We supply schools, universities and small labs with automation teaching equipment. We need our own six-axis desktop robot arm, so that students can program real pick-and-place work at a bench.

1. Volume is 200 a year. It is a middle-priced product: cost matters, but it must do real work.
2. It carries 1 kg, gripper included, anywhere in its reach. It also lifts smooth parts of up to 0.5 kg by suction. The lab's pump gives 0.6 bar of vacuum through 4 × 2.5 mm hose. A gripper needs 5 V, 0.5 A close to the hand.
3. With the tool pointing straight down, it picks from the bench it stands on, out to at least 340 mm from the centre of its base, and through at least 110° to each side.
4. With 0.5 kg, each axis turns at 45°/s. Wrist tilt may be slower, but at least 20°/s.
5. It returns to a taught point within ±0.1 mm.
6. Our benches have four M4 threads on 103 mm (front to back) × 139 mm. The foot stays within 150 × 190 mm. At rest, the arm stands under a shelf 380 mm above the bench.
7. One person carries it: 5.5 kg at most.
8. It runs from our 12 V, 60 W adapter with a 5.5 × 2.1 mm plug.
9. It takes our normally closed stop buttons. When one is pressed, the arm stops and keeps its load. If power fails, a loaded arm must not crash down.
10. No electric cable runs outside the arm. Students can see its state and start a job without a computer. It also connects by USB, network cable and wireless.
11. It works in dry rooms, from −10 to 40 °C.

We are a small equipment maker with CNC machines, sheet metal work, several kinds of 3D printing, painting and hand assembly. Local suppliers offer moulding, casting, extrusion, laser cutting, anodising, circuit boards and the usual drive parts.

# The design

**Reach under a low shelf**

The reach and the shelf set the skeleton. I put the shoulder 149.5 mm above the bench and 22.5 mm ahead of the turning axis, with a 156 mm upper arm and 216.5 mm from elbow to wrist. The longer link is the forearm. With the links swapped and the same rest pose, the elbow would top out at 149.5 + 213 + 31 = 393 mm, above the shelf. As laid out, the upper arm rests 10.5° back with the forearm level, and the top is at 334 mm.

For a bench pick the suction lip hangs 106.5 mm below the wrist axis. With the shoulder fully forward, the elbow is 153 mm out and 28 mm up. The forearm then drops 71 mm and reaches 204 mm further. That gives 22.5 + 153 + 204 = 380 mm from the base axis.

The worst load is 1 kg with the arm and tool stretched out level. The elbow's −85° limit leaves a slight bend, so the wrist is 369 mm from the shoulder and the tool face 446 mm. With link masses estimated at 0.87, 0.43, 0.49 and 0.18 kg, the shoulder holds 9.81 × (0.446 + 0.18 × 0.42 + 0.49 × 0.31 + 0.43 × 0.15 + 0.87 × 0.11) ≈ 8 N m. The elbow holds about 4 N m.

**Where backlash hurts**

One arcminute at the shoulder moves the wrist 0.1 mm, which is the whole repeatability allowance. Small planetary gearheads have several arcminutes of play, so shoulder and elbow get strain wave reducers: size 17 at 80:1 and size 11 at 100:1. Each has a 34 mm long NEMA 17 stepper of 0.28 N m. At 70% efficiency the shoulder asks 8 / (80 × 0.7) = 0.14 N m of its motor and the elbow 0.06 N m. I rate the joints at 10 and 5.4 N m. At 45°/s the shoulder motor turns at 600 rpm and the elbow's at 750, where a 12 V stepper has lost part of its torque, so that needs a test.

I could put the elbow motor in the turret and drive by belt. The elbow motor and reducer weigh 0.41 kg, which costs the shoulder only 0.41 × 9.81 × 0.156 = 0.6 N m. A belt would add stretch and couple the two joints, so the drive stays at the elbow.

The base carries no gravity torque. Swinging about 0.3 kg m² up to 45°/s in 0.2 s takes 1.2 N m. Here I save money with a 10:1 planetary stepper and a 20:40 belt round a fixed pulley, rated at 2 N m. This also leaves the middle hollow for cables. The price is backlash, which I return to below.

The turret runs on two 6808 bearings with centres 9.5 mm apart. The arm and its load, 3 kg, hang 22.5 mm further from this axis than from the shoulder, so the tilting moment is about 9 N m. It loads each bearing with 9 / 0.0095 ≈ 950 N, against a static rating of around 3 kN.

**A one-sided arm**

Two arm plates astride the forearm would be stiffer, but they would box in the elbow and need a second bearing at each end. I use one 8 mm aluminium plate on the right, with the elbow drive bolted to its outside. The elbow bracket brings the forearm back to the centre plane. A thin printed tray covers the plate and carries no load.

The forearm is a 25 × 2 mm aluminium tube. At its root the load bends it with about 3.4 N m: 3,400 / 770 mm³ = 4.4 MPa, tripled at the pin hole, against a yield of about 275 MPa. Strength doesn't set the size; the 21 mm bore does, because it takes the hub's spigot, and the wrist's cable passes with its plug through that spigot's 17 mm bore. The tube's hub turns in two 6805 bearings, driven by a 27:1 planetary stepper keyed to it.

**A narrow wrist**

For tilt, a 28 mm stepper in line with its reducer would stick out more than 31 mm beyond the right fork face. I lay the motor beside the reducer and join them with an 18:30 belt, and the whole wrist is 53.5 mm wide. The extra stage slows tilt to 27°/s, which the brief allows. The tilt joint holds 9.81 × 0.077 = 0.76 N m from the payload and is rated at 1.8 N m. A size 8 strain wave reducer carries the hand on one side and a 6800 bearing steadies it on the other.

The tool turns on a 20 mm planetary stepper. Its flange takes four M3 screws on a 20 mm circle, or the suction cup's stem. The 25 mm cup is 23.4 mm across inside its lip, so it pulls 0.06 N/mm² × 430 mm² ≈ 26 N. Held sideways, a part hangs on friction alone: at 0.5 that is 13 N, 2.6 times the weight of 0.5 kg. A 16 mm cup, 14.4 mm inside, would pull 10 N and hold only 5 N sideways, with no margin. The cup is flat, because bellows would sag sideways. For 1 kg the 13 N leave a factor of only 1.3, so heavier parts need the gripper.

**Metal inside, nylon outside**

At 200 a year, no mould or casting pattern for this many different shapes pays back. Everything that locates a bearing or reducer is milled or turned from 6061-T6. Round pieces are turned first, so that seats and pilots share one axis. Inside corners are radiused for the cutter.

The covers are PA12, powder printed and painted. This needs no supports under the domes and hollow lids. Walls are 1.2 to 3 mm, with 0.3 mm gaps at the main seams. The small M2 screws go into metal, not into the nylon.

**Cables inside the arm**

Two five-core cables rise through a 12 mm sleeve in the base hub. One serves the turret. The other passes a half-round slot in the shoulder hub, climbs under the arm cover and crosses the elbow. It then lies in two turns, like a clock spring, in a cup behind the forearm bearings, because roll needs only ±160°. From there it runs down the tube. No joint makes a full turn, so I need no slip rings.

Drivers sit on the backs of four motors, and one wrist board serves the last two axes and a 5 V tool socket. The controller, ports and touch screen are in the base. With all axes at rated torque and speed I estimate 55 W.

**Building and opening it**

Base, turret drive and shoulder go together from the bench up, then arm, elbow and forearm. The wrist is built aside, slid on the tube, bonded and pinned. The turret shell goes on late and lifts off past the fitted arm, because the wall under the shoulder is a separate panel. Lids and covers unscrew from outside. The paired bearings need their inner spacers lapped to suit, which is skilled work.

**Check against the brief**

- Volume: suited to 200 a year. Price: not costed; three strain wave reducers will dominate, and need quotes before release.
- Payload, 1 kg: met by the rated torque of the first five axes, even with its centre 50 mm beyond the tool face, which adds 0.5 N m. Forearm roll, with the tool level across it, then takes 9.81 × (0.127 + 0.18 × 0.05) ≈ 1.3 N m of its 1.6. The tool gearhead is the weak piece. At 0.2 N m it holds 1 kg only up to 20 mm off its axis when that axis is level, and its own small bearings carry the tool. To be tested; a tool centred further out needs a larger gearhead, so the buyer must be asked.
- Suction, 0.5 kg: met on paper, factor 5 with the cup facing down and 2.6 held sideways at a friction of 0.5; tilted, to be tested. For small, light parts a 16 mm cup of the same height should come in the box and snap onto the same stem, but isn't in the model yet; held sideways, 0.5 kg may drop from it. The stem's barb takes the 4 × 2.5 mm hose. Tool supply, 5 V and 0.5 A: provided.
- Bench reach: met, 380 mm. Sweep: met, ±130°.
- Speed: 45°/s, tilt 27°/s by design; to be tested with 0.5 kg.
- Repeatability, ±0.1 mm: approached from both sides, a point would be missed, because base, forearm roll and tool axis have planetary play. So the controller has to end each move of these three axes slowly and from the same side. From one side it is to be tested; if that fails, base and roll need strain wave reducers, at a higher price. The 3 mm plate of the hand also sags about 0.2 mm under 1 kg when rolled on its side. That sag comes back the same with the same load, so it doesn't spoil the return to a point, but each point must be taught with its load on.
- Foot: met, 135 × 170 mm, on the bench's holes. It must be bolted down; the loaded arm would tip it.
- Shelf: met, 334 mm. Mass: met, 4.8 kg estimated.
- Adapter: its plug fits the jack. Power isn't shown: 55 W at rated torque is too close to 60 W for an estimate. The draw, with its short peaks, is to be measured; above 60 W, fewer axes may run at full speed together.
- Stop button: the axes brake and holding current stays on, so pose and load are kept. To be tested. The socket is M8; whether the buyer's buttons fit it is still to be asked.
- Power failure: there are no brakes. A relay shorts the drive rail, and a loaded arm should sink at under 20°/s; that still needs a sum for each axis, and a test. An axis that falls faster needs a brake. Users should park it before switching off.
- Cables: met by the arm's own. Between its cover and the wrist, the tool drive's two thin leads would be bare for about 10 mm, so a printed guard, 14 mm wide, hides them. It slips over them once they lie in the wrist's hub, and silicone holds it to the plate of the hand. Its lower corner, 26 mm below the tilt axis, comes 7 × cos 16.5° + 26 × sin 16.5° ≈ 14 mm toward the forearm at the hard stop, and the wrist's wall stands at 21 mm. All others run inside. The vacuum hose and a gripper's own lead are outside. Whether that lead may be is a question to the buyer; if not, it must run inside to the flange. The tool axis has no hard stop, so a lost zero could wind both up. It needs one that still allows ±179°.
- Screen, USB and network: provided. Wireless: not complete yet. The controller's processor has a built-in radio. The antenna has still to be drawn, at the board's left edge, where the nylon wall lets the signal out. Its range from between the two metal plates is to be tested.
- −10 to 40 °C: to be tested, above all the motors under closed covers without a fan. The covers have open seams and vents, so dry rooms are a real limit.

design.py (build123d, millimetres) builds the pieces and their assembly, and ends with product, the parts list, where each made piece names the folder of its shop programs. Its other words: bodies: what moves as one, the first standing still; joins: how the copies of a body hold; joints: a tree, each at 0 in the pose drawn; couples: gears, screws, belts and cables; cables: drawn only; order: each copy with the way it comes from, and how far; show: about six seconds of the product at work; stands: false if it is held, hung or bolted down; mounted: what a wall, door or bench holds; yearly: how many are made in a year; spec: the ratings, loads, sizes and flows of such a product; drives: what moves each axis; tools: tool points with their payload. Part 1 of 4:

FILE: design.py
"""The robot faces -x and its left side is -y. Base and turret pieces are built about the J1 axis
upper arm pieces about J2 with the arm upright, forearm pieces about J3, wrist pieces about J5."""

import math
from collections import namedtuple
from functools import cache

from build123d import *


Turned = namedtuple("Turned", "axis start outside inside")  # steps: (diameter, where it ends)
Thread = namedtuple("Thread", "pitch core clear head")  # head: of the countersunk screw
Bearing = namedtuple("Bearing", "bore outside width seat")
Stepper = namedtuple("Stepper", "side corners length rotor reach rear")  # reach, rear: of its shaft
Gearhead = namedtuple("Gearhead", "d length pilot shaft reach circle screws size")
Wave = namedtuple("Wave", "flange flange_l nose nose_l proud output cup pilot circle screws output_circle size")  # proud: the output, of the nose
Pulley = namedtuple("Pulley", "teeth pitch under groove")  # under: tips below the pitch line


def polar(r, angle, centre=(0, 0)):
    return (centre[0] + r * math.cos(math.radians(angle)), centre[1] + r * math.sin(math.radians(angle)))


def ring(count, d, start=0, centre=(0, 0)):
    return [polar(d / 2, start + 360 * k / count, centre) for k in range(count)]


def corners(a, b, centre=(0, 0)):
    return [(centre[0] + i * a / 2, centre[1] + j * b / 2) for i, j in ((1, 1), (-1, 1), (-1, -1), (1, -1))]


# ---------------------------------------------------------------- axes
SHOULDER_X, SHOULDER_Z = -22.5, 149.5
UPPER_ARM, LEAN = 156, 10.5  # at home the upper arm leans back
FOREARM = 216.5
J2 = (SHOULDER_X, SHOULDER_Z)
ELBOW_X, ELBOW_Z = polar(UPPER_ARM, 90 - LEAN, J2)
RANGES = {"J1": (-130, 130), "J2": (-80, 90), "J3": (-85, 40), "J4": (-160, 160), "J5": (-192, 15), "J6": (-179, 179)}
OVERRUN, PITCH_OVERRUN = 3, 1.5  # degrees from the end of a range to its hard stop

# ---------------------------------------------------------------- fits and standard parts
THREADS = {2: Thread(0.4, 1.6, 2.4, 4.5), 2.5: Thread(0.45, 2.05, 2.9, 5.6), 3: Thread(0.5, 2.5, 3.4, 6.7), 4: Thread(0.7, 3.3, 4.5, 9)}
EDGE = 0.4  # lead-in on seats, pilots and turned edges
PILOT_PLAY, PIN_PRESS, PIN_SLIP = 0.05, 0.02, 0.03
JOURNAL_PLAY, BOND_PLAY = 0.015, 0.02  # journals g6; seats H7 where a ring is set in retaining compound
DOWEL_D, SMALL_DOWEL_D, STOP_D, SMALL_STOP_D = 3, 2.5, 4, 2.5
PRELOAD = 0.04  # an inner spacer is this much shorter than its outer mate; it is lapped to suit its measured pair of bearings
SENSOR_D, SENSOR_L, SHORT_SENSOR_L, MAGNET_T, BOND_HOLE = 3, 10, 6, 2, 3.1
B6808, B6805, B6800 = Bearing(40, 52, 7, 51.98), Bearing(25, 37, 7, 37 + BOND_PLAY), Bearing(10, 19, 5, 18.99)
WALL, COVER_GAP = 2, 0.3  # of the covers

# ---------------------------------------------------------------- drives
NEMA17_HOLES, NEMA11_HOLES, MOTOR_PILOT, MOTOR_SHAFT, SHAFT_FLAT = 31, 23, 22, 5, 0.5
TURRET_MOTOR, TURRET_HEAD = Stepper(42, 52, 21, 26, 7, 0.3), Gearhead(36, 26, 18, 8, 16, 28, 4, 3)
SHOULDER_MOTOR = ELBOW_MOTOR = Stepper(42, 52, 34, 26, 18, 0.3)
SHOULDER_WAVE = Wave(62, 22, 49.5, 26, 0.5, 38, 43, 14, 56, 8, 27, 4)  # the flat housed unit of size 17
ELBOW_WAVE = Wave(57, 6.5, 40.5, 28, 2, 26.5, 28, 12, 50, 12, 20.5, 3)  # the flanged unit of size 11
ROLL_MOTOR, ROLL_HEAD = Stepper(40, 36, 20, 22, 7, 0.3), Gearhead(36, 30, 18, 8, 14, 26, 4, 3)
PITCH_MOTOR, PITCH_WAVE = Stepper(28, 36, 31, 16, 8, 2), Wave(32, 16.5, 32, 16.5, 1.5, 22, 20.3, 12, 22, 4, 17, 2)
TOOL_MOTOR, TOOL_HEAD = Stepper(20, 26, 20, 11, 4, -0.5), Gearhead(22, 14, 12, 5, 11, 17, 3, 2)
TURRET_WHEEL, TURRET_PINION = Pulley(40, 3, 0.38, 1.9), Pulley(20, 3, 0.38, 1.9)  # GT3; eight teeth of the pinion are in mesh
WRIST_WHEEL, WRIST_PINION = Pulley(30, 2, 0.25, 1.2), Pulley(18, 2, 0.25, 1.2)  # GT2
TURRET_BELT_W, WRIST_BELT_W, WRIST_PULLEY_T, INPUT_SHAFT, BELT_TAKE_UP = 9, 3, 4.5, 4, 0.5
KEY_W, KEY_L, KEY_PROUD, KEYWAY_DEPTH = 2, 10, 0.8, 1  # DIN 6885, for the shaft of 8
MOTOR_PLATE_T, MOTOR_PLATE_STEP, INPUT_RECESS, INPUT_RECESS_L, MOTOR_THREAD = 4, 1.5, 34, 2, 4.5
PLATE_SPIGOT = (INPUT_RECESS - PILOT_PLAY, MOTOR_PLATE_T + 1.5)
SHOULDER_PLATE = Turned("z", 0, [(49, MOTOR_PLATE_STEP), (SHOULDER_WAVE.flange, MOTOR_PLATE_T), PLATE_SPIGOT], [(MOTOR_PILOT + PILOT_PLAY, PLATE_SPIGOT[1])])
ELBOW_PLATE = Turned("z", 0, [(ELBOW_WAVE.flange, MOTOR_PLATE_T), PLATE_SPIGOT], SHOULDER_PLATE.inside)
LARGE_MAGNET_D, LARGE_MAGNET_T, MAGNET_CUP_D, REAR_RECESS_L = 6, 2.5, 8, 2
MAGNET_CUP = Turned("z", -1.8, [(MAGNET_CUP_D, LARGE_MAGNET_T)], [(MOTOR_SHAFT + PIN_SLIP, 0), (LARGE_MAGNET_D + PILOT_PLAY, LARGE_MAGNET_T)])  # from the shaft's end

# ---------------------------------------------------------------- boards
BOARD_T = 1.6
DRIVER_SIDE, DRIVER_CORNERS, SUPPORT_H = 36, 41, 3.5
DRIVER_HOLES = [(11, 11), (-11, -11)]
CONTROLLER_W, CONTROLLER_L, CONTROLLER_Y, CONTROLLER_LIFT = 92, 100, 11.5, 6
CONTROLLER_HOLES = corners(CONTROLLER_W - 10, CONTROLLER_L - 10)
USB_X, NETWORK_X, EXPANSION_X = -26, -3, 23
NETWORK_W, NETWORK_L, NETWORK_H = 16, 32, 14
POWER_PLUG, STOP_PLUG, SCREEN_PLUG, TURRET_PLUG, ARM_PLUG = (32, 26), (-34, 22), (38, -28), (-9, -15), (-9, -6)
PLUG_MOUTH, PLUG_H = 16.5, 1.3  # a driver's four sockets face its edges
TOOL_PLUG, TOOL_HOME_PLUG, PITCH_HOME_PLUG, PITCH_PLUG, WRIST_PLUG = (14.8, -3), (14.8, 4.5), (20.5, -11.3), (48.5, -3.5), (62.7, 0)
LOCK_REACH, FLAT_REACH = 2.9, 1.8  # from the middle of a bus socket, and of a lead's socket, to its mouth
BUS_D, WIRE_D, LEAD_D, RIBBON_T, PLUG_WAY = 2.6, 1.8, 1, 1, 12  # a bus ribbon is 5 wide, its plug 10

# ---------------------------------------------------------------- base
FOOT_L, FOOT_W, PLATE_T, CORNER_R = 135, 170, 7, 18
BENCH_HOLES = corners(103, 139)  # for M4 cap screws
COUNTERBORE_D, COUNTERBORE_H, LUG_COUNTERBORE_H = 8, 4.2, 3.2
BOX_L, BOX_W, BOX_WALL, BASE_TOP = 128, 130, 3, 83
BOX_TOP = BASE_TOP - PLATE_T
POSTS = corners(108, 110)
POST_D, POST_SINK, POST_THREAD = 8, 1, 10.5
LUGS = [(56, 0), (0, 57), (-56, 0), (0, -57)]
SCREEN_Z, BEZEL_W, BEZEL_H, BEZEL_T, WINDOW_W, WINDOW_H = 41, 92, 59, 2, 73, 48
SCREEN_W, SCREEN_H, SCREEN_T = 85, 55, 5  # a 3.5 inch panel
JACK_AT, STOP_JACK_AT, SWITCH_AT = (34, 56), (-34, 56), (10, 56)  # x, z in the right wall
VENTS = [(x, 56) for x in (-22, -17, -12, -7)]
NETWORK_MOUTH = BOX_W / 2 - CONTROLLER_Y  # flush with the wall

# ---------------------------------------------------------------- J1
TABLE_D, TABLE_Z, TABLE_TOP = 103, 84, 101
BASE_PILOT, BASE_BORE, RETAINER_PILOT, RETAINER_T, RING_SHOULDER, SLEEVE_L = 22, 14, 18, 2, 43.6, 30
BEARING_LOW, BEARING_HIGH = TABLE_Z + 0.5, TABLE_TOP - B6808.width
BASE_HUB_TOP, WHEEL_Z, WHEEL_T = TABLE_TOP - 0.3, TABLE_TOP + RETAINER_T, 11
BASE_HUB = Turned("z", BASE_TOP - 3, [(BASE_PILOT - PILOT_PLAY, BASE_TOP), (RING_SHOULDER, BEARING_LOW), (B6808.bore - JOURNAL_PLAY, BASE_HUB_TOP)],
                  [(BASE_BORE, TABLE_TOP - 2.5), (RETAINER_PILOT, BASE_HUB_TOP)])
RETAINER = Turned("z", TABLE_TOP - 2, [(RETAINER_PILOT - PILOT_PLAY, TABLE_TOP), (RING_SHOULDER, WHEEL_Z), (RETAINER_PILOT - PILOT_PLAY, WHEEL_Z + 3)],
                  [(BASE_BORE, WHEEL_Z + 3)])
BASE_SPACER = Turned("z", BEARING_LOW + B6808.width, [(RING_SHOULDER, BEARING_HIGH - PRELOAD)], [(B6808.bore + 0.1, BEARING_HIGH - PRELOAD)])
TURNTABLE = Turned("z", TABLE_Z, [(TABLE_D, TABLE_TOP)], [(B6808.seat, BASE_SPACER.start), (49, BEARING_HIGH), (B6808.outside + BOND_PLAY, TABLE_TOP)])
BASE_HUB_SCREWS, RETAINER_SCREWS = ring(6, 30), ring(3, 26, 30)
TURRET_STOP_R, TURRET_HOME = 43, (-34, -10)
TURRET_MOTOR_X, BRIDGE_Z, BRIDGE_T = 30, 116, 4  # centres for a belt of 153
PINION_Z = WHEEL_Z + 0.5  # its lower flange runs clear of the retainer
BRIDGE_L, BRIDGE_W, BRIDGE_SPAN, FOOT_FLANGE_T = 22, 64, 40, 6
BRIDGE_SCREWS = [(TURRET_MOTOR_X, y) for y in (26, -26)]

# ---------------------------------------------------------------- turret shell
TURRET_Z, TURRET_TOP, TURRET_HALF, TURRET_W = 88, 185, 60.5, 86
TURRET_ARC, TURRET_REAR_R, BROW_R, BEVEL, DECK_BEVEL = 150, 10, 14, 6, 4
SLOPE_X, SLOPE, DECK_Z = -9.5, 37, 142
TOWER_X, TOWER_W, TOWER_TOP = 54, 48, 180
TOWER_VENTS = [(x, 167) for x in range(28, 49, 5)]  # in its right wall
BULGE_D, BULGE_TOP, BULGE_BEVEL = 108, 112, 4
SHELL_SCREW_Z, SHELL_SCREW_ANGLES = 95, (90, 120, 60, 240, 270, 300)  # the first two hold the side panel
RIM_THREAD, RIM_RUN_ON = 4.2, 1.5  # for a bottoming tap: the rim's holes end short of the bracket's screws
PANEL_X, PANEL_FOOT_X, PANEL_TOP = (-41.5, 5.3), 19, 138
INSET_W, INSET_H, INSET_Z, INSET_RIM = 14, 55, 128, 1.5

# ---------------------------------------------------------------- J2, along y
BRACKET_Y, BRACKET_T, BRACKET_R, BRACKET_X, BRACKET_FOOT_Y, LUG_Y, PEDESTAL_T, BRACKET_BORE = 28, 5.5, 31, (-28.5, 17.5), 42.5, 40.5, 9.5, 46
BRACKET_SCREWS, BRACKET_DOWELS = [(x, 37.3) for x in (-23, 0, 12)], [(x, 37.3) for x in (-16, 6)]
SHOULDER_WAVE_Y = BRACKET_Y - SHOULDER_WAVE.flange_l
SHOULDER_OUT_Y = SHOULDER_WAVE_Y + SHOULDER_WAVE.nose_l + SHOULDER_WAVE.proud
ARM_Y, ARM_T = 51, 8
ARM_BACK = ARM_Y + ARM_T
HUB_NECK_D, HUB_RIM_D, HUB_RIM_Y, HUB_OPENING = 34, 60, 44, 55
SHOULDER_HUB = Turned("y", SHOULDER_OUT_Y - 2, [(SHOULDER_WAVE.pilot - PILOT_PLAY, SHOULDER_OUT_Y), (HUB_NECK_D, HUB_RIM_Y), (HUB_RIM_D, ARM_Y),
                                                (SHOULDER_WAVE.pilot - PILOT_PLAY, ARM_Y + 3)], [(8, ARM_Y + 3)])
SHOULDER_SCREWS, SHOULDER_DOWEL = ring(6, SHOULDER_WAVE.output_circle), [polar(SHOULDER_WAVE.output_circle / 2, 90)]
SHOULDER_PIN_D, SHOULDER_PIN_L, SHOULDER_PIN_R, SHOULDER_PIN_AT = 6, 22, 24, 30  # the moving stop
SHOULDER_PIN = [polar(SHOULDER_PIN_R, SHOULDER_PIN_AT + LEAN)]
STOP_LUG_R, STOP_LUG_SPAN = (23.4, 29), (4, 27)  # degrees past the pin at its stop
SHOULDER_HOME_Y, SHOULDER_HOME_AT, SHOULDER_MAGNET_AT, HOME_LUG_SPAN = 37, 225, 255, 10
CABLE_SLOT_R, CABLE_SLOT_W, CABLE_SLOT = 21, 6.5, (180, 180)  # start and sweep
TURRET_TIE, ARM_TIES, TIE_RISE = (-41, 17), [(0, 70), (0, 96)], 4

# ---------------------------------------------------------------- upper arm: u to the rear, v along it
ARM_FOOT_R, ARM_HEAD_R, ARM_OUTSIDE = 32, 31, 79
ARM_REAR_R, ARM_REAR_AT, ARM_FRONT_R, ARM_FRONT_AT = 750, -3.7, 1400, 174.7  # flanks, and where they leave the foot
ARM_REAR_CENTRE, ARM_FRONT_CENTRE = polar(ARM_FOOT_R - ARM_REAR_R, ARM_REAR_AT), polar(ARM_FOOT_R + ARM_FRONT_R, ARM_FRONT_AT)
CAP_R, CAP_END = 28.5, 113.5
FLUTE, FLUTE_PITCH, FLUTE_R, FLUTE_DEPTH = [(0.5, 39), (2, 82), (1, 128)], 10, 3, 1.5
ARM_SLOT_AT, ARM_SLOT_W, ARM_SLOT_L, RIM_NOTCH_DEPTH = (24, 32), 5, 16, 3
ARM_SCREW_V = (15, 70, 114)
J3 = (0, UPPER_ARM)

# ---------------------------------------------------------------- J3
ELBOW_WAVE_Y = ARM_BACK + ELBOW_WAVE.flange_l
ELBOW_OUT_Y = ELBOW_WAVE_Y - ELBOW_WAVE.nose_l - ELBOW_WAVE.proud
ELBOW_RING_R = 24.5  # of the stops, the cable and the home switch
ELBOW_BOLTS = [polar(ELBOW_WAVE.circle / 2, a) for a in (15, 75, 105, 165, 195, 255)]  # the flange's holes that clear motor, stops and cables
ELBOW_WAVE_SCREWS = [(u, UPPER_ARM + v) for u, v in ELBOW_BOLTS]
ELBOW_STOPS = [polar(ELBOW_RING_R, a, J3) for a in (47, -71)]
ELBOW_CABLE_AT, ELBOW_HOME_AT, CHANNEL_DEPTH = -50, -135, 5
ELBOW_SCREWS, ELBOW_DOWEL = ring(6, ELBOW_WAVE.output_circle, 240)[:5], [polar(ELBOW_WAVE.output_circle / 2, 150)]  # the dowel stands between two of the output's six threads

# ---------------------------------------------------------------- elbow and J4, along x
DRUM_R, DRUM_END, DOME_Y, DOME_R = 31, ARM_Y - 0.5, 42, 70
HOUSING_R, HOUSING_WALL, HOUSING_FRONT, HOUSING_REAR, REAR_CAP_T = 23.5, 1.8, -21, 61, 3
COLLAR_FRONT, COLLAR_HOLE, COLLAR_BEVEL, COLLAR_OPEN_Y, DOME_BLEND = -35, 38, 4, 15, 8
BLOCK_R, BLOCK_FRONT, BLOCK_REAR, BARREL_FRONT = 21, -23.5, -9.5, -31.5
BLOCK_Y, BLOCK_FACE_Y, HORN_X = 26.5, ELBOW_OUT_Y + 1.5, -16
COVER_SCREWS, COVER_SEAT = [(-16.5, 33.5), (-12.5, 26.5)], 23
ROLL_FRONT_BEARING, ROLL_BEARING_GAP, ROLL_SHOULDER, ROLL_NECK, CASSETTE_BORE = -30, 5, 28, 13, 35
ROLL_REAR_BEARING = ROLL_FRONT_BEARING + B6805.width + ROLL_BEARING_GAP
ROLL_SEAT_END = ROLL_REAR_BEARING + B6805.width
MOUNT_X, MOUNT_T, MOUNT_R, MOUNT_EAR_T, MOUNT_EAR_W, MOUNT_SCREWS = 1, 3, 20, 5, 19, [(23, 6), (23, -6)]
TUBE_D, TUBE_WALL, TUBE_PIN_X, GLUE_GAP = 25, 2, -48, 0.25
FOREARM_HUB = Turned("x", -58, [(TUBE_D - 2 * TUBE_WALL - GLUE_GAP, COLLAR_FRONT), (COLLAR_HOLE - 1.4, BARREL_FRONT - 0.5), (ROLL_SHOULDER, ROLL_FRONT_BEARING),
                                (B6805.bore - JOURNAL_PLAY, ROLL_SEAT_END - 0.3), (ROLL_NECK - PILOT_PLAY, MOUNT_X + 0.5)], [(17, -14), (ROLL_HEAD.shaft + BOND_PLAY, MOUNT_X + 0.5)])
INNER_SPACER = Turned("x", ROLL_FRONT_BEARING + B6805.width, [(ROLL_SHOULDER, ROLL_REAR_BEARING - PRELOAD)], [(B6805.bore + 0.1, ROLL_REAR_BEARING - PRELOAD)])
OUTER_SPACER = Turned("x", INNER_SPACER.start, [(B6805.outside - 0.1, ROLL_REAR_BEARING)], [(33.5, ROLL_REAR_BEARING)])
CLAMP_T, CLAMP_DISC_T, CLAMP_R, CLAMP_TAB_W, CLAMP_SCREWS = 6, 1, CASSETTE_BORE / 2 - 0.3, 6.4, [polar(10, a) for a in (0, 180, 270)]
PLUG_SLOT_R, PLUG_SLOT_W, PLUG_SLOT, PLUG_SLOT_END = 8.8, 4.2, (63, 54), -22  # start and sweep
ROLL_STOP_X, ROLL_STOP_R, ROLL_STOP_L, ROLL_HOME_X, ROLL_HOME_AT, ROLL_TIE_X = -7.5, 15, 10, -7, 45, 30
ZERO_HOLE = [(0, -16.5)]  # takes the pin that sets J4's zero

# ---------------------------------------------------------------- wrist
WRIST_R, WRIST_L, WRIST_WALL, LID_T, LID_BEVEL = 18, 58.5, 1.5, 4, 3.5
WRIST_LEFT, WRIST_RIGHT, FORK_LEFT, FORK_RIGHT, FORK_X = -29, 16.5, -21, 10.5, 21
FRAME_R, FRAME_Y, BELT_FLOOR, CHEEK_Y = WRIST_R - WRIST_WALL - COVER_GAP, 16, 13.5, -27
SOCKET_X, TUBE_END, WRIST_PIN_X, WRIST_WAY_X, WRIST_WAY_L = 52, 56.5, 65, 54.7, 4.6
PITCH_MOTOR_X = 36.8  # centres for a belt of 122
LEFT_LID_SCREWS = corners(53, 27, (23.5, 0))
RIGHT_LID_SCREWS = [(-3, 13.5), (-3, -13.5), (60, 12), (60, -12)]
LID_SEAT, LID_COUNTERBORE = 2.2, 4.4  # DIN 974 for M2
CHEEK_SCREWS, CHEEK_DOWELS = [(57, 11.5), (57, -11.5)], [(67, 7), (67, -7)]
WRIST_BOARD_X, WRIST_BOARD_R, WRIST_BOARD_HOLES = 7, 15.3, [(11, -11), (69.5, 0)]
TOOL_SOCKET_AT, LID_PINHOLE, WRIST_VENT = (13, 12.3), (19, 14.8), [(26, -11)]
PITCH_OUT_Y = FORK_RIGHT - PITCH_WAVE.nose_l - PITCH_WAVE.proud
TOOL_PLATE_Y, TOOL_PLATE_T, TOOL_PLATE_W = -20.5, 3, 28
AXLE_D, AXLE_BORE, AXLE_END, GROMMET_L = 12, 7, -15, 5
WRIST_AXLE = Turned("y", FORK_LEFT - B6800.width, [(B6800.bore - JOURNAL_PLAY, FORK_LEFT), (AXLE_D - PIN_SLIP, AXLE_END - 0.1)], [(AXLE_BORE, AXLE_END - 0.1)])
WRIST_HUB = Turned("y", TOOL_PLATE_Y + TOOL_PLATE_T, [(PITCH_WAVE.flange, PITCH_OUT_Y + 1)],
                   [(AXLE_D, AXLE_END), (AXLE_BORE, PITCH_OUT_Y), (PITCH_WAVE.output + PILOT_PLAY, PITCH_OUT_Y + 1)])
WRIST_HUB_SCREWS, PITCH_WAVE_SCREWS = ring(4, PITCH_WAVE.output_circle, 45), ring(4, PITCH_WAVE.circle, 45)
WRIST_DOWEL = [polar(PITCH_WAVE.output_circle / 2, 90)]
PITCH_STOP_R, PITCH_STOP_PLAY, PITCH_HOME_AT, PITCH_MAGNET_AT = 13, 0.4, 285, 300
LEAD_SLOT_W, LEAD_SLOT_Y, WRIST_LEAD_Y, LEAD_COIL_R = 5, -9.5, -12, 9.7

# ---------------------------------------------------------------- tool
TOOL_COVER_R, TOOL_COVER_Y, TOOL_COVER_TOP, TOOL_COVER_BOTTOM, TOOL_COVER_WALL = 15.5, -26, -26, -66, 1.2
TOOL_COVER_SCREWS, TIE_HOLES = [(0, -37), (0, -51.5)], [(8.7, -22.7), (-8.7, -22.7)]
LEAD_GUARD_W, LEAD_GUARD_Y, LEAD_GUARD_TOP = 14, -3.8, -16.5  # its top runs 0.5 clear of the wrist's reducer
TOOL_FACE_Z, TOOL_FOOT_T, TOOL_HOME = -60, 3, [(0, -13)]
FLANGE_D, FLANGE_Z, FLANGE_TOP, FLANGE_SET_Z = 28, -77, -63.5, -68.5
FLANGE_HOLES, FLANGE_MAGNET = ring(4, 20, 45), [(0, -11)]  # M3 for grippers
FLANGE_RECESS, FLANGE_FLOOR, FLANGE_PIN = 14, FLANGE_Z + 1.5, [(0, 10)]  # a gripper's pilot, H7, and its pin
DOG_D, DOG_L, FLANGE_SET_L = 2, 1.5, 10  # the set screw's point enters the shaft
STUD_D, STUD_L, STUD_TOP, STEM_TAP = 4, 12, TOOL_FACE_Z - TOOL_HEAD.reach, 8.5  # M4; the shaft bottoms above it
TOOL_FLANGE = Turned("z", FLANGE_Z, [(FLANGE_D, TOOL_COVER_BOTTOM - 0.5), (FLANGE_D - 0.8, FLANGE_TOP)],
                     [(FLANGE_RECESS, FLANGE_FLOOR), (STUD_D, STUD_TOP), (TOOL_HEAD.shaft, FLANGE_TOP)])
HEX_AF, HEX_TOP, HEX_BOTTOM, CUP_TOP, CUP_LIP, CUP_D, BARB_Z, BARB_AT = 9, -89, -97, -99, -106.5, 25, -92.5, 60
AIR_D, BARB_THREAD = 2.5, 3
CUP_STEM = Turned("z", CUP_TOP - 3.5, [(6.4, CUP_TOP - 2.5), (5, CUP_TOP), (8, HEX_BOTTOM), (10.2, HEX_TOP), (8.8, FLANGE_FLOOR)], [(AIR_D, BARB_Z + 2.5), (0, FLANGE_FLOOR)])
POST = Turned("z", PLATE_T - POST_SINK, [(POST_D, BOX_TOP)], [(0, BOX_TOP)])

# ---------------------------------------------------------------- ways to model
CUT, KEEP = Mode.SUBTRACT, Mode.INTERSECT
HANG, STAND = (Align.CENTER, Align.CENTER, Align.MAX), (Align.CENTER, Align.CENTER, Align.MIN)
WAYS = {"+x": (1, 0, 0), "-x": (-1, 0, 0), "+y": (0, 1, 0), "-y": (0, -1, 0), "+z": (0, 0, 1), "-z": (0, 0, -1)}


def level(z):
    """Sketch in x, y; extrudes upward."""
    return Plane.XY.offset(z)


def side(y):
    """Sketch in x, z; extrudes toward -y."""
    return Plane.XZ.offset(-y)


def front(x):
    """Sketch in y, z; extrudes toward +x."""
    return Plane.YZ.offset(x)


def spots(way, points, at):
    """Places on a face that looks along way: their z points out of it, as a screw's head does."""
    place = {"x": lambda u, v: (at, u, v), "y": lambda u, v: (u, at, v), "z": lambda u, v: (u, v, at)}[way[1]]
    return [Plane(place(*p), x_dir=WAYS["+y" if way[1] == "x" else "+x"], z_dir=WAYS[way]).location for p in points]


def spot(way, at, point=(0, 0)):
    return spots(way, [point], at)[0]


def radial(angle, r, z):
    return Plane((*polar(r, angle), z), x_dir=(0, 0, 1), z_dir=(*polar(1, angle), 0)).location


def spoke(axis, angle, r, at, centre=(0, 0)):
    """A place that looks out from a pitch axis (y) or from the forearm's (x)."""
    point, way = polar(r, angle, centre), polar(1, angle)
    if axis == "x":
        return Plane((at, *point), x_dir=WAYS["+x"], z_dir=(0, *way)).location
    return Plane((point[0], at, point[1]), x_dir=WAYS["+y"], z_dir=(way[0], 0, way[1])).location


def deeper(places, depth):
    return [place * Pos(0, 0, -depth) for place in places]


def rod(d, z0, z1, mode=Mode.ADD, at=((0, 0),)):
    with Locations(*[(*p, z0) for p in at]):
        Cylinder(d / 2, z1 - z0, align=STAND, mode=mode)


def drill(places, d, depth, mode=CUT):
    with Locations(*places):
        Cylinder(d / 2, depth, align=HANG, mode=mode)


def boss(places, d, depth):
    drill(places, d, depth, Mode.ADD)


def tap(places, size, depth, run_on=3):
    """A blind thread; its core hole goes run_on pitches deeper."""
    drill(places, size, depth)
    drill(places, THREADS[size].core, depth + run_on * THREADS[size].pitch)


def cone(places, top, bottom):
    with Locations(*places):
        Cone(bottom / 2, top / 2, (top - bottom) / 2, align=HANG, mode=CUT)


def countersink(places, size, depth):
    drill(places, THREADS[size].clear, depth)
    cone(places, THREADS[size].head, THREADS[size].clear)


def seat(places, d, depth):
    """A bore that fits, with its lead-in."""
    drill(places, d, depth)
    cone(places, d + 2 * EDGE, d)


def between(u0, u1, v0, v1, mode=Mode.ADD):
    with Locations(((u0 + u1) / 2, (v0 + v1) / 2)):
        Rectangle(abs(u1 - u0), abs(v1 - v0), mode=mode)


def discs(points, r, mode=Mode.ADD):
    with Locations(*points):
        Circle(r, mode=mode)


def arc_slot(r, start, sweep, width, centre=(0, 0)):
    with BuildLine(mode=Mode.PRIVATE) as path:
        CenterArc(centre, r, start, sweep)
    SlotArc(path.wire(), width)


def tangent(point, centre, r, hand):
    """Where a line from point touches the circle."""
    du, dv = point[0] - centre[0], point[1] - centre[1]
    return polar(r, math.degrees(math.atan2(dv, du) + hand * math.acos(r / math.hypot(du, dv))), centre)


def turned_outline(shape):
    """Half the section of a turned piece as (radius, height), up the outside and down the bore, edges broken."""
    def flank(steps):
        ends = [shape.start, *(end for _, end in steps)]
        return [(d / 2, h) for (d, end), begin in zip(steps, ends) for h in (begin, end)]
    sharp, broken = [Vector(*p) for p in flank(shape.outside) + flank(shape.inside)[::-1]], []
    for before, here, after in zip(sharp[-1:] + sharp[:-1], sharp, sharp[1:] + sharp[:1]):
        come, go = here - before, after - here
        size = min(EDGE, 0.4 * come.length, 0.4 * go.length)
        broken += [here - come.normalized() * size, here + go.normalized() * size] if come.cross(go).Z > 0 and here.X > 0 else [here]
    return [(p.X, p.Y) for p in broken]


def spin(outline, axis="z"):
    """Revolves (radius, height) points."""
    way = WAYS["+" + axis]
    across = WAYS["+y" if axis == "x" else "+x"]
    with BuildSketch(Plane((0, 0, 0), x_dir=across, z_dir=Vector(across).cross(Vector(way)))) as section:
        Polygon(*outline, align=None)
    revolve(section.sketch, Axis((0, 0, 0), way))


def turn(shape):
    spin(turned_outline(shape), shape.axis)


def make_ring(shape):
    with BuildPart() as piece:
        turn(shape)
    return piece.part


# ================================================================ base
BOARD_POSTS = [(x, y + CONTROLLER_Y) for x, y in CONTROLLER_HOLES]
CONTROLLER_Z = PLATE_T + CONTROLLER_LIFT
SCREEN_X = BOX_L / 2 - BEZEL_T


def make_foot_plate():
    with BuildPart() as foot:
        with BuildSketch():
            RectangleRounded(FOOT_L, FOOT_W, CORNER_R)
        extrude(amount=PLATE_T)
        drill(spots("+z", BENCH_HOLES, PLATE_T), THREADS[4].clear, PLATE_T)
        drill(spots("+z", BENCH_HOLES, PLATE_T), COUNTERBORE_D, COUNTERBORE_H)
        drill(spots("+z", POSTS, PLATE_T), POST_D + 0.2, POST_SINK)
        countersink(spots("-z", POSTS, 0), 4, PLATE_T)
        drill(spots("+z", BOARD_POSTS, PLATE_T), 3, PLATE_T)  # M3
    return foot.part


def make_post():
    with BuildPart() as post:
        turn(POST)
        tap([spot("+z", BOX_TOP), spot("-z", POST.start)], 4, POST_THREAD)
    return post.part


def make_top_plate():
    with BuildPart() as plate:
        with BuildSketch(level(BOX_TOP)):
            RectangleRounded(BOX_L, BOX_W, CORNER_R)
        extrude(amount=PLATE_T)
        drill(spots("+z", POSTS + BASE_HUB_SCREWS, BASE_TOP), THREADS[4].clear, PLATE_T)
        drill(spots("+z", POSTS, BASE_TOP), COUNTERBORE_D, COUNTERBORE_H)
        drill(spots("+z", LUGS, BASE_TOP), THREADS[3].clear, PLATE_T)
        drill(spots("+z", LUGS, BASE_TOP), COUNTERBORE_D, LUG_COUNTERBORE_H)
        seat([spot("+z", BASE_TOP)], BASE_PILOT, PLATE_T)
        drill([spot("+z", BASE_TOP, (TURRET_STOP_R, 0))], STOP_D - PIN_PRESS, PLATE_T)
        drill([spot("+z", BASE_TOP, TURRET_HOME)], BOND_HOLE, MAGNET_T)
    return plate.part


def make_base_wall():
    """Hangs from the top plate by four lugs, just clear of the foot."""
    with BuildPart() as wall:
        with BuildSketch(level(PLATE_T + 0.3)):
            RectangleRounded(BOX_L, BOX_W, CORNER_R)
            RectangleRounded(BOX_L - 2 * BOX_WALL, BOX_W - 2 * BOX_WALL, CORNER_R - BOX_WALL, mode=CUT)
            discs(POSTS, POST_D / 2 + 0.6, CUT)
        extrude(amount=BOX_TOP - PLATE_T - 0.3)
        with BuildSketch(level(BOX_TOP)):  # lugs
            with Locations(*LUGS):
                RectangleRounded(12, 12, 1.5)
        extrude(amount=-6.5)
        with BuildSketch(front(SCREEN_X)):  # the screen's well
            with Locations((0, SCREEN_Z)):
                Rectangle(BEZEL_W + 2, BEZEL_H + 3)
        extrude(amount=-SCREEN_T - WALL)
        drill(spots("+z", LUGS, BOX_TOP), 4, 5.3)
        for width, height, depth in ((BEZEL_W + 0.4, BEZEL_H + 0.4, BEZEL_T), (SCREEN_W + 0.6, SCREEN_H + 0.6, BEZEL_T + SCREEN_T),
                                     (SCREEN_W - 6, SCREEN_H - 6, BEZEL_T + SCREEN_T + WALL)):
            with BuildSketch(front(BOX_L / 2)):
                with Locations((0, SCREEN_Z)):
                    Rectangle(width, height)
            extrude(amount=-depth, mode=CUT)
        with BuildSketch(side(BOX_W / 2)):  # ports and vents
            discs([JACK_AT, STOP_JACK_AT], 4.1)
            with Locations(SWITCH_AT):
                Rectangle(19.2, 12.9)
            with Locations(*VENTS):
                SlotOverall(20, 2.5, rotation=90)
            for x, width, height, rise in ((USB_X, 13, 8, 1.6), (EXPANSION_X, 19, 8, 3)):
                with Locations((x, CONTROLLER_Z + BOARD_T + rise)):
                    RectangleRounded(width, height, 1)
            between(NETWORK_X - NETWORK_W / 2 - 0.5, NETWORK_X + NETWORK_W / 2 + 0.5, PLATE_T, CONTROLLER_Z + BOARD_T + NETWORK_H + 0.5)
        extrude(amount=BOX_WALL, mode=CUT)
    return wall.part


def make_screen_bezel():
    with BuildPart() as bezel:
        with BuildSketch(front(SCREEN_X)):
            with Locations((0, SCREEN_Z)):
                Rectangle(BEZEL_W, BEZEL_H)
                Rectangle(WINDOW_W, WINDOW_H, mode=CUT)
        extrude(amount=BEZEL_T)
    return bezel.part


# ================================================================ J1 and the turret
SHELL_SCREWS = [radial(a, BULGE_D / 2 - 0.1, SHELL_SCREW_Z) for a in SHELL_SCREW_ANGLES]
TABLE_RIM_HOLES = [radial(a, TABLE_D / 2, SHELL_SCREW_Z) for a in SHELL_SCREW_ANGLES]
TURRET_HEAD_SCREWS = ring(TURRET_HEAD.screws, TURRET_HEAD.circle, 45, (TURRET_MOTOR_X, 0))
SHOULDER_BOLTS = ring(SHOULDER_WAVE.screws, SHOULDER_WAVE.circle, 180 / SHOULDER_WAVE.screws)
SHOULDER_WAVE_SCREWS = [(SHOULDER_X + u, SHOULDER_Z + v) for u, v in SHOULDER_BOLTS]
SHOULDER_HOME = spoke("y", SHOULDER_HOME_AT, STOP_LUG_R[1], SHOULDER_HOME_Y, J2)
SHOULDER_MAGNET = spoke("y", SHOULDER_MAGNET_AT, HUB_NECK_D / 2, SHOULDER_HOME_Y)
MOTOR_SCREWS = corners(NEMA17_HOLES, NEMA17_HOLES)


def make_base_hub():
    """The fixed, hollow journal of J1"""
    with BuildPart() as hub:
        turn(BASE_HUB)
        tap(spots("-z", BASE_HUB_SCREWS, BASE_TOP), 4, 8)
        tap(spots("+z", RETAINER_SCREWS, BASE_HUB_TOP), 3, 7)
    return hub.part


def make_retainer():
    """Clamps the inner rings of J1 and centres the fixed pulley"""
    with BuildPart() as retainer:
        turn(RETAINER)
        drill(spots("+z", RETAINER_SCREWS, WHEEL_Z), THREADS[3].clear, RETAINER_T)
    return retainer.part


def make_turntable():
    with BuildPart() as table:
        turn(TURNTABLE)
        with BuildSketch(level(TABLE_Z)):  # the stop pin's groove
            sweep = RANGES["J1"][1] + OVERRUN
            arc_slot(TURRET_STOP_R, -sweep, 2 * sweep, STOP_D + 1)
        extrude(amount=4, mode=CUT)
        tap(spots("+z", BRACKET_SCREWS + BRIDGE_SCREWS, TABLE_TOP), 4, 7.5)
        drill(spots("+z", BRACKET_DOWELS, TABLE_TOP), DOWEL_D - PIN_PRESS, 6)
        drill([spot("+z", TABLE_TOP, TURRET_HOME)], BOND_HOLE, TABLE_TOP - TABLE_Z)
        tap(TABLE_RIM_HOLES, 2, RIM_THREAD, RIM_RUN_ON)
    return table.part


def make_motor_bridge():
    """Carries the turret drive over its belt; slots take up the belt"""
    top = BRIDGE_Z + BRIDGE_T
    with BuildPart() as bridge:
        with BuildSketch(level(TABLE_TOP)):
            with Locations(*BRIDGE_SCREWS):
                RectangleRounded(BRIDGE_L, (BRIDGE_W - BRIDGE_SPAN) / 2, 3)
        extrude(amount=BRIDGE_Z - TABLE_TOP)
        with BuildSketch(level(BRIDGE_Z)) as deck:
            with Locations((TURRET_MOTOR_X, 0)):
                RectangleRounded(BRIDGE_L, BRIDGE_W, 3)
                Circle(TURRET_HEAD.d / 2 + 0.5)
            fillet([v for v in deck.vertices() if 10 < abs(v.Y) < 20], 6.5)
        extrude(amount=BRIDGE_T)
        seat([spot("+z", top, (TURRET_MOTOR_X, 0))], TURRET_HEAD.pilot + PILOT_PLAY, BRIDGE_T)
        countersink(spots("-z", TURRET_HEAD_SCREWS, BRIDGE_Z), 3, BRIDGE_T)
        for width, floor in ((COUNTERBORE_D, TABLE_TOP + FOOT_FLANGE_T), (THREADS[4].clear, TABLE_TOP)):
            with BuildSketch(level(floor)):
                with Locations(*BRIDGE_SCREWS):
                    SlotCenterToCenter(BELT_TAKE_UP, width)
            extrude(amount=top - floor, mode=CUT)
    return bridge.part


def make_shoulder_bracket():
    """Stands on the turntable and carries the shoulder reducer"""
    face, flange_top = BRACKET_Y + BRACKET_T, TABLE_TOP + FOOT_FLANGE_T
    fore, aft = [(x, flange_top) for x in BRACKET_X]
    with BuildPart() as bracket:
        with BuildSketch(side(face)) as plate:
            discs([J2], BRACKET_R)
            Polygon(fore, aft, tangent(aft, J2, BRACKET_R, 1), tangent(fore, J2, BRACKET_R, -1), align=None)
            between(*BRACKET_X, TABLE_TOP, flange_top)
            fillet([v for v in plate.vertices() if abs(v.Y - flange_top) < 0.01], 6.5)
        extrude(amount=PEDESTAL_T)
        with BuildSketch(side(BRACKET_Y)):  # the reducer's body stands over the pedestal
            with Locations(J2):
                Rectangle(3 * BRACKET_R, SHOULDER_WAVE.flange + 1)
        extrude(amount=PEDESTAL_T, mode=CUT)
        with BuildSketch(side(BRACKET_FOOT_Y)):
            between(*BRACKET_X, TABLE_TOP, flange_top)
        extrude(amount=BRACKET_FOOT_Y - face)
        for end, hand, outer in zip(RANGES["J2"], (-1, 1), (BRACKET_R, STOP_LUG_R[1])):  # lugs stop the shoulder's pin; a screw ends in the lower one
            stop = SHOULDER_PIN_AT + end + hand * OVERRUN
            with BuildSketch(side(LUG_Y)):
                discs([J2], outer)
                Polygon(J2, *[polar(2 * outer, stop + hand * a, J2) for a in STOP_LUG_SPAN[::hand]], align=None, mode=KEEP)
                discs([J2], STOP_LUG_R[0], CUT)
                discs([polar(SHOULDER_PIN_R, stop, J2)], SHOULDER_PIN_D / 2 + 0.3, CUT)
            extrude(amount=LUG_Y - face)
        with BuildSketch(side(LUG_Y)):  # a third holds the home switch
            discs([J2], STOP_LUG_R[1])
            Polygon(J2, *[polar(BRACKET_R, SHOULDER_HOME_AT + a, J2) for a in (-HOME_LUG_SPAN, HOME_LUG_SPAN)], align=None, mode=KEEP)
            discs([J2], STOP_LUG_R[0], CUT)
        extrude(amount=LUG_Y - face)
        drill([SHOULDER_HOME], BOND_HOLE, SENSOR_L)
        seat([spot("-y", BRACKET_Y, J2)], SHOULDER_WAVE.nose + PILOT_PLAY, SHOULDER_OUT_Y - BRACKET_Y)
        drill([spot("-y", BRACKET_Y, J2)], BRACKET_BORE, BRACKET_T)
        tap(spots("-y", SHOULDER_WAVE_SCREWS, BRACKET_Y), 3, BRACKET_T + 1.5)
        drill(spots("+z", BRACKET_SCREWS, flange_top), THREADS[4].clear, FOOT_FLANGE_T)
        drill(spots("+z", BRACKET_DOWELS, flange_top), DOWEL_D + PIN_SLIP, FOOT_FLANGE_T)
    return bracket.part


def motor_plate(shape, bolts):
    """Pilots a motor in its reducer. The motor is screwed to it first, from the side that the reducer then covers"""
    with BuildPart() as plate:
        turn(shape)
        countersink(spots("+z", MOTOR_SCREWS, MOTOR_PLATE_T), 3, MOTOR_PLATE_T)
        drill(spots("+z", bolts, MOTOR_PLATE_T), THREADS[3].clear, MOTOR_PLATE_T)
    return plate.part


def make_shoulder_motor_plate():
    return motor_plate(SHOULDER_PLATE, SHOULDER_BOLTS)


def make_elbow_motor_plate():
    return motor_plate(ELBOW_PLATE, ELBOW_BOLTS)


def turret_plan(inset, rounded):
    """Flat sides between a bowed front and rear."""
    r, half, end = TURRET_ARC - inset, TURRET_W / 2 - inset, TURRET_HALF - inset
    x = end - r + math.sqrt(r * r - half * half)
    with BuildSketch(level(TURRET_Z)) as plan:
        with BuildLine():
            ThreePointArc((x, -half), (end, 0), (x, half))
            Line((x, half), (-x, half))
            ThreePointArc((-x, half), (-end, 0), (-x, -half))
            Line((-x, -half), (x, -half))
        make_face()
        if rounded:
            fillet([v for v in plan.vertices() if v.X > 0], TURRET_REAR_R - inset)
    return plan.sketch


def turret_body(inset):
    """The hump over the shoulder drive, its slope and the rear deck, bevelled along both sides and the rear."""
    top, deck_z, half = TURRET_TOP - inset, DECK_Z - inset, TURRET_W / 2 - inset
    slope = Plane((SLOPE_X, 0, TURRET_TOP), z_dir=(math.sin(math.radians(SLOPE)), 0, math.cos(math.radians(SLOPE)))).offset(-inset)
    with BuildPart() as hump:
        extrude(turret_plan(inset, False), amount=top - TURRET_Z)
        split(bisect_by=slope, keep=Keep.BOTTOM)
        ridge = hump.edges().group_by(Axis.Z)[-1].sort_by(Axis.X)
        fillet(ridge[0], BROW_R - inset)
        fillet(hump.edges().group_by(Axis.Z)[-1].sort_by(Axis.X)[-1], TURRET_REAR_R - inset)
        chamfer([e for e in hump.edges() if abs(abs(e.center().Y) - half) < 0.01 and e.center().Z > TURRET_Z + 1 and e.center().X < TURRET_HALF - 15], BEVEL - inset / 2)
        extrude(turret_plan(inset, True), amount=top - TURRET_Z, mode=KEEP)
    with BuildPart() as deck:
        extrude(turret_plan(inset, True), amount=deck_z - TURRET_Z)
        split(bisect_by=Plane.YZ, keep=Keep.TOP)
        chamfer([e for e in deck.edges().group_by(Axis.Z)[-1] if e.center().X > 1], DECK_BEVEL - inset / 2)
        add(hump.part)
    return deck.part


INSET_FLOOR = -TURRET_HALF + 1.5


def turret_skin():
    with BuildPart() as shell:
        add(turret_body(0))
        with BuildPart() as tower:  # over the turret drive
            with BuildSketch(level(DECK_Z - 5)):
                between(-5, TOWER_X, -TOWER_W / 2, TOWER_W / 2)
            extrude(amount=TOWER_TOP - DECK_Z + 5)
            fillet(tower.edges(), 1.5)
        r = BULGE_D / 2
        spin([(0, TURRET_Z), (r, TURRET_Z), (r, BULGE_TOP - BULGE_BEVEL), (r - BULGE_BEVEL, BULGE_TOP), (0, BULGE_TOP)])
        with BuildPart(mode=CUT):
            add(turret_body(WALL))
            with BuildSketch(level(DECK_Z - 10)):
                between(-5, TOWER_X - WALL, WALL - TOWER_W / 2, TOWER_W / 2 - WALL)
            extrude(amount=TOWER_TOP - WALL - DECK_Z + 10)
            r = TABLE_D / 2 + 0.2
            spin([(0, TURRET_Z), (r, TURRET_Z), (r, BULGE_TOP - 5), (r - 3, BULGE_TOP - WALL), (0, BULGE_TOP - WALL)])
        with BuildSketch(front(INSET_FLOOR)):  # backs the inset's recess
            with Locations((0, INSET_Z)):
                SlotOverall(INSET_H + 6, INSET_W + 6, rotation=90)
        extrude(amount=1.5)
        with BuildSketch(front(INSET_FLOOR)):
            with Locations((0, INSET_Z)):
                SlotOverall(INSET_H + 2 * INSET_RIM, INSET_W + 2 * INSET_RIM, rotation=90)
        extrude(amount=-2, mode=CUT)
        with BuildSketch(side(TOWER_W / 2)):  # air rises from the shell's open skirt to these vents
            with Locations(*TOWER_VENTS):
                SlotOverall(16, 2.5, rotation=90)
        extrude(amount=WALL, mode=CUT)
        drill([spot("+y", TURRET_W / 2, J2)], HUB_OPENING, WALL + 0.1)
        countersink(SHELL_SCREWS, 2, 3)
        drill(deeper(SHELL_SCREWS, -1), THREADS[2].head, 1)
    return shell.part


def under_shoulder(gap, top, mode):
    """The stretch of the right wall that lies under the shoulder"""
    with BuildSketch(side(BULGE_D / 2 + 1)) as stretch:
        between(PANEL_X[0] - gap, PANEL_X[1] + gap, TURRET_Z - 1, top)
        between(PANEL_X[0] - gap, PANEL_FOOT_X + gap, TURRET_Z - 1, BULGE_TOP + 1 + gap)
    extrude(stretch.sketch, amount=(BULGE_D - TURRET_W) / 2 + WALL + 2, mode=mode)

def make_turret_shell():
    """Lifts off past the shoulder, with the arm in place."""
    with BuildPart() as shell:
        add(turret_skin())
        under_shoulder(COVER_GAP, SHOULDER_Z, CUT)
    return shell.part


def make_side_panel():
    """Closes the shell under the shoulder"""
    with BuildPart() as panel:
        add(turret_skin())
        under_shoulder(0, PANEL_TOP, KEEP)
    return panel.part


def make_front_inset():
    with BuildPart() as inset:
        with BuildSketch(front(INSET_FLOOR)):
            with Locations((0, INSET_Z)):
                SlotOverall(INSET_H, INSET_W, rotation=90)
        extrude(amount=-1.4)
        chamfer(inset.edges().group_by(Axis.X)[0], EDGE)
    return inset.part


def make_board_support():
    """Holds a driver's encoder over the magnet on the motor's rear shaft"""
    with BuildPart() as support:
        with BuildSketch() as plan:
            Circle(14)
            discs(DRIVER_HOLES, 3)
            fillet(plan.vertices().filter_by(lambda v: abs(v.X - v.Y) < 6 and abs(math.hypot(v.X, v.Y) - 14) < 0.01), 1)
            Circle(11.5, mode=CUT)
            discs(DRIVER_HOLES, THREADS[2].clear / 2, CUT)
        extrude(amount=SUPPORT_H)
    return support.part


# ================================================================ upper arm
def flank(centre, r, v):
    """The point of an arm's flank at height v."""
    return (centre[0] - math.copysign(math.sqrt(r * r - (v - centre[1]) ** 2), centre[0] if centre is ARM_REAR_CENTRE else -1), v)


def arm_outline(inset):
    """A round foot and head, joined by a neck that bows to the rear."""
    r, rear, fore = ARM_FOOT_R - inset, (ARM_REAR_CENTRE, ARM_REAR_R - inset), (ARM_FRONT_CENTRE, ARM_FRONT_R + inset)
    with BuildSketch() as outline:
        with BuildLine():
            ThreePointArc(polar(r, ARM_FRONT_AT), (0, -r), polar(r, ARM_REAR_AT))
            ThreePointArc(polar(r, ARM_REAR_AT), flank(*rear, UPPER_ARM / 2), flank(*rear, UPPER_ARM))
            Line(flank(*rear, UPPER_ARM), flank(*fore, UPPER_ARM))
            ThreePointArc(flank(*fore, UPPER_ARM), flank(*fore, UPPER_ARM / 2), polar(r, ARM_FRONT_AT))
        make_face()
        discs([J3], ARM_HEAD_R - inset)
        fillet([v for v in outline.vertices() if UPPER_ARM - 25 < v.Y < UPPER_ARM - 5], 8 + inset)
    return outline.sketch


def arm_screws(inset):
    """Places along both flanks, square to them, in the middle of the plate's edge."""
    places = []
    for centre, r, out in ((ARM_REAR_CENTRE, ARM_REAR_R - inset, 1), (ARM_FRONT_CENTRE, ARM_FRONT_R + inset, -1)):
        for v in ARM_SCREW_V:
            angle = math.degrees(math.asin((v - centre[1]) / (ARM_REAR_R if out > 0 else ARM_FRONT_R)))
            (u, w), (du, dw) = polar(r, angle, centre), polar(out, angle)
            places.append(Plane((u, ARM_Y + ARM_T / 2, w), x_dir=(0, 1, 0), z_dir=(du, 0, dw)).location)
    return places


PLATE_INSET = WALL + COVER_GAP
ELBOW_HOME = polar(ELBOW_RING_R, ELBOW_HOME_AT, J3)
ELBOW_CABLE = polar(ELBOW_RING_R + 0.5, ELBOW_CABLE_AT, J3)


def make_shoulder_hub():
    """Joins reducer and arm; its slot turns past the cable, which stands still."""
    with BuildPart() as hub:
        turn(SHOULDER_HUB)
        drill(spots("+y", SHOULDER_SCREWS, ARM_Y), THREADS[4].clear, ARM_Y - SHOULDER_OUT_Y)
        drill(spots("+y", SHOULDER_DOWEL, ARM_Y), DOWEL_D - PIN_PRESS, ARM_Y - SHOULDER_OUT_Y)
        drill(spots("+y", SHOULDER_PIN, ARM_Y), SHOULDER_PIN_D - PIN_PRESS, ARM_Y - HUB_RIM_Y)
        drill([SHOULDER_MAGNET], BOND_HOLE, MAGNET_T)
        with BuildSketch(side(ARM_Y)):
            arc_slot(CABLE_SLOT_R, *CABLE_SLOT, CABLE_SLOT_W)
        extrude(amount=ARM_Y - HUB_RIM_Y, mode=CUT)
    return hub.part


FLUTES = [[(u + k * FLUTE_PITCH, ARM_Y + FLUTE_DEPTH - FLUTE_R, v) for u, v in FLUTE] for k in (-1, 0, 1)]  # the middle lines of three round flutes


def make_arm_plate():
    with BuildPart() as plate:
        extrude(side(ARM_BACK) * arm_outline(PLATE_INSET), amount=ARM_T)
        for points in FLUTES:
            with BuildLine() as flute:
                line = ThreePointArc(*points)
            with BuildSketch(Plane(line @ 0, x_dir=WAYS["-y"], z_dir=line % 0)):
                Circle(FLUTE_R)
            sweep(path=flute.line, mode=CUT)
            with Locations(*[Plane(line @ end, x_dir=WAYS["-y"], z_dir=line % end) for end in (0, 1)]):
                Sphere(FLUTE_R, mode=CUT)
        with BuildSketch(side(ARM_BACK)):
            with Locations(ARM_SLOT_AT):
                RectangleRounded(ARM_SLOT_W, ARM_SLOT_L, 1.6)
            arc_slot(CABLE_SLOT_R, *CABLE_SLOT, CABLE_SLOT_W)
            with Locations((ELBOW_CABLE[0], ELBOW_CABLE[1] - 1.5)):
                SlotCenterToCenter(5.5, 5, rotation=90)
        extrude(amount=ARM_T, mode=CUT)
        with BuildSketch(side(ARM_BACK)):  # leads run under the elbow reducer's flange
            for (u, v), length in ((ELBOW_CABLE, 24), (ELBOW_HOME, 17)):
                with Locations((u, v - length / 2)):
                    SlotCenterToCenter(length, 5, rotation=90)
        extrude(amount=CHANNEL_DEPTH, mode=CUT)
        seat([spot("-y", ARM_Y)], SHOULDER_WAVE.pilot, ARM_T)
        seat([spot("+y", ARM_BACK, J3)], ELBOW_WAVE.nose + PILOT_PLAY, ARM_T)
        drill(spots("+y", SHOULDER_SCREWS, ARM_BACK), THREADS[4].clear, ARM_T)
        drill(spots("+y", SHOULDER_PIN, ARM_BACK), SHOULDER_PIN_D + PIN_SLIP, ARM_T)
        drill(spots("+y", ELBOW_WAVE_SCREWS, ARM_BACK), 3, ARM_T)  # M3
        drill(spots("+y", ELBOW_STOPS, ARM_BACK), STOP_D - PIN_PRESS, ARM_T)
        drill(spots("+y", [ELBOW_HOME], ARM_BACK), BOND_HOLE, ARM_T)
        tap(arm_screws(PLATE_INSET - 0.1), 2, 4.6)
    return plate.part


def make_arm_cover():
    """A tray round the plate, with a cap over the elbow motor."""
    with BuildPart() as cover:
        extrude(side(ARM_OUTSIDE) * arm_outline(0), amount=ARM_OUTSIDE - ARM_Y)
        fillet(cover.edges().group_by(Axis.Y)[-1], 1.5)
        boss([spot("+y", CAP_END, J3)], 2 * CAP_R, CAP_END - ARM_OUTSIDE)
        fillet(cover.edges().group_by(Axis.Y)[-1], 1.5)
        extrude(side(ARM_OUTSIDE - WALL) * arm_outline(WALL), amount=ARM_OUTSIDE - WALL - ARM_Y, mode=CUT)
        drill([spot("+y", CAP_END - HOUSING_WALL, J3)], 2 * (CAP_R - HOUSING_WALL), CAP_END - ARM_OUTSIDE + WALL)
        with BuildSketch(side(ARM_Y)):  # the rim is notched beside the plate's slot
            with Locations(ARM_SLOT_AT):
                Rectangle(ARM_FOOT_R, ARM_SLOT_L + 2)
        extrude(amount=-RIM_NOTCH_DEPTH, mode=CUT)
        with Locations(*[place * Pos(ARM_T / 2, 0, -1) for place in arm_screws(0)]):  # ribs rest on the plate
            Box(ARM_OUTSIDE - ARM_BACK - 1, WALL, 3.5, align=(Align.MIN, Align.CENTER, Align.MAX))
        countersink(deeper(arm_screws(0), 0.05), 2, WALL + 0.1)
        drill(deeper(arm_screws(0), -0.95), THREADS[2].head, 1)
    return cover.part


# ================================================================ elbow and forearm
COVER_HOLES = spots("+z", COVER_SCREWS, BLOCK_R) + spots("-z", COVER_SCREWS, -BLOCK_R)
ELBOW_MAGNET = [(-19.5, -16.5)]
ROLL_HEAD_SCREWS = ring(ROLL_HEAD.screws, ROLL_HEAD.circle, 45)
MOUNT_EAR_X, MOUNT_EAR_Y, CLAMP_REAR = BLOCK_REAR + MOUNT_EAR_T, BLOCK_Y - 0.5, ROLL_SEAT_END + CLAMP_T
ROLL_STOP = spot("+y", MOUNT_EAR_Y, (ROLL_STOP_X, 0))
ROLL_HOME = spoke("x", ROLL_HOME_AT, MOUNT_R, ROLL_HOME_X)
ROLL_MAGNET = spoke("x", ROLL_HOME_AT, ROLL_SHOULDER / 2, ROLL_HOME_X - 1)
TUBE_L = FOREARM + COLLAR_FRONT - TUBE_END


def make_elbow_bracket():
    """A plate on the elbow reducer's output, and a barrel for the forearm's bearings."""
    with BuildPart() as bracket:
        with BuildSketch(front(BLOCK_FRONT)):
            Circle(BLOCK_R)
            between(0, BLOCK_FACE_Y, -BLOCK_R, BLOCK_R)
        extrude(amount=BLOCK_REAR - BLOCK_FRONT)
        boss([spot("-x", BARREL_FRONT)], 2 * BLOCK_R - 0.1, BLOCK_FRONT - BARREL_FRONT)
        with BuildSketch(side(BLOCK_FACE_Y)):
            Circle(BLOCK_R)
            between(BLOCK_REAR, 0, -BLOCK_R, BLOCK_R)
        extrude(amount=BLOCK_FACE_Y - BLOCK_Y)
        with BuildSketch(side(DRUM_END)):  # closes the drum's front and meets the stop pins
            between(BLOCK_FRONT, HORN_X, -BLOCK_R, BLOCK_R)
            Circle(ELBOW_WAVE.nose / 2 + 0.5, mode=CUT)
        extrude(amount=DRUM_END - BLOCK_FACE_Y)
        seat([spot("+x", BLOCK_REAR)], B6805.seat, BLOCK_REAR - ROLL_FRONT_BEARING)  # one bore for both bearings and the roll mount's spigot
        drill([spot("-x", BARREL_FRONT)], B6805.outside - 3, ROLL_FRONT_BEARING - BARREL_FRONT)
        seat([spot("+y", BLOCK_FACE_Y)], ELBOW_WAVE.output + PILOT_PLAY, BLOCK_FACE_Y - ELBOW_OUT_Y)
        drill(spots("-y", ELBOW_SCREWS, BLOCK_Y), THREADS[3].clear, ELBOW_OUT_Y - BLOCK_Y)
        drill(spots("-y", ELBOW_SCREWS, BLOCK_Y), 6, 4.5)
        drill(spots("+y", ELBOW_DOWEL, ELBOW_OUT_Y), DOWEL_D - PIN_PRESS, 6)
        tap(spots("+x", MOUNT_SCREWS, BLOCK_REAR), 3, 8)
        drill(spots("+y", ELBOW_MAGNET, DRUM_END), BOND_HOLE, MAGNET_T)
        tap(COVER_HOLES, 2, 4.8)
    return bracket.part
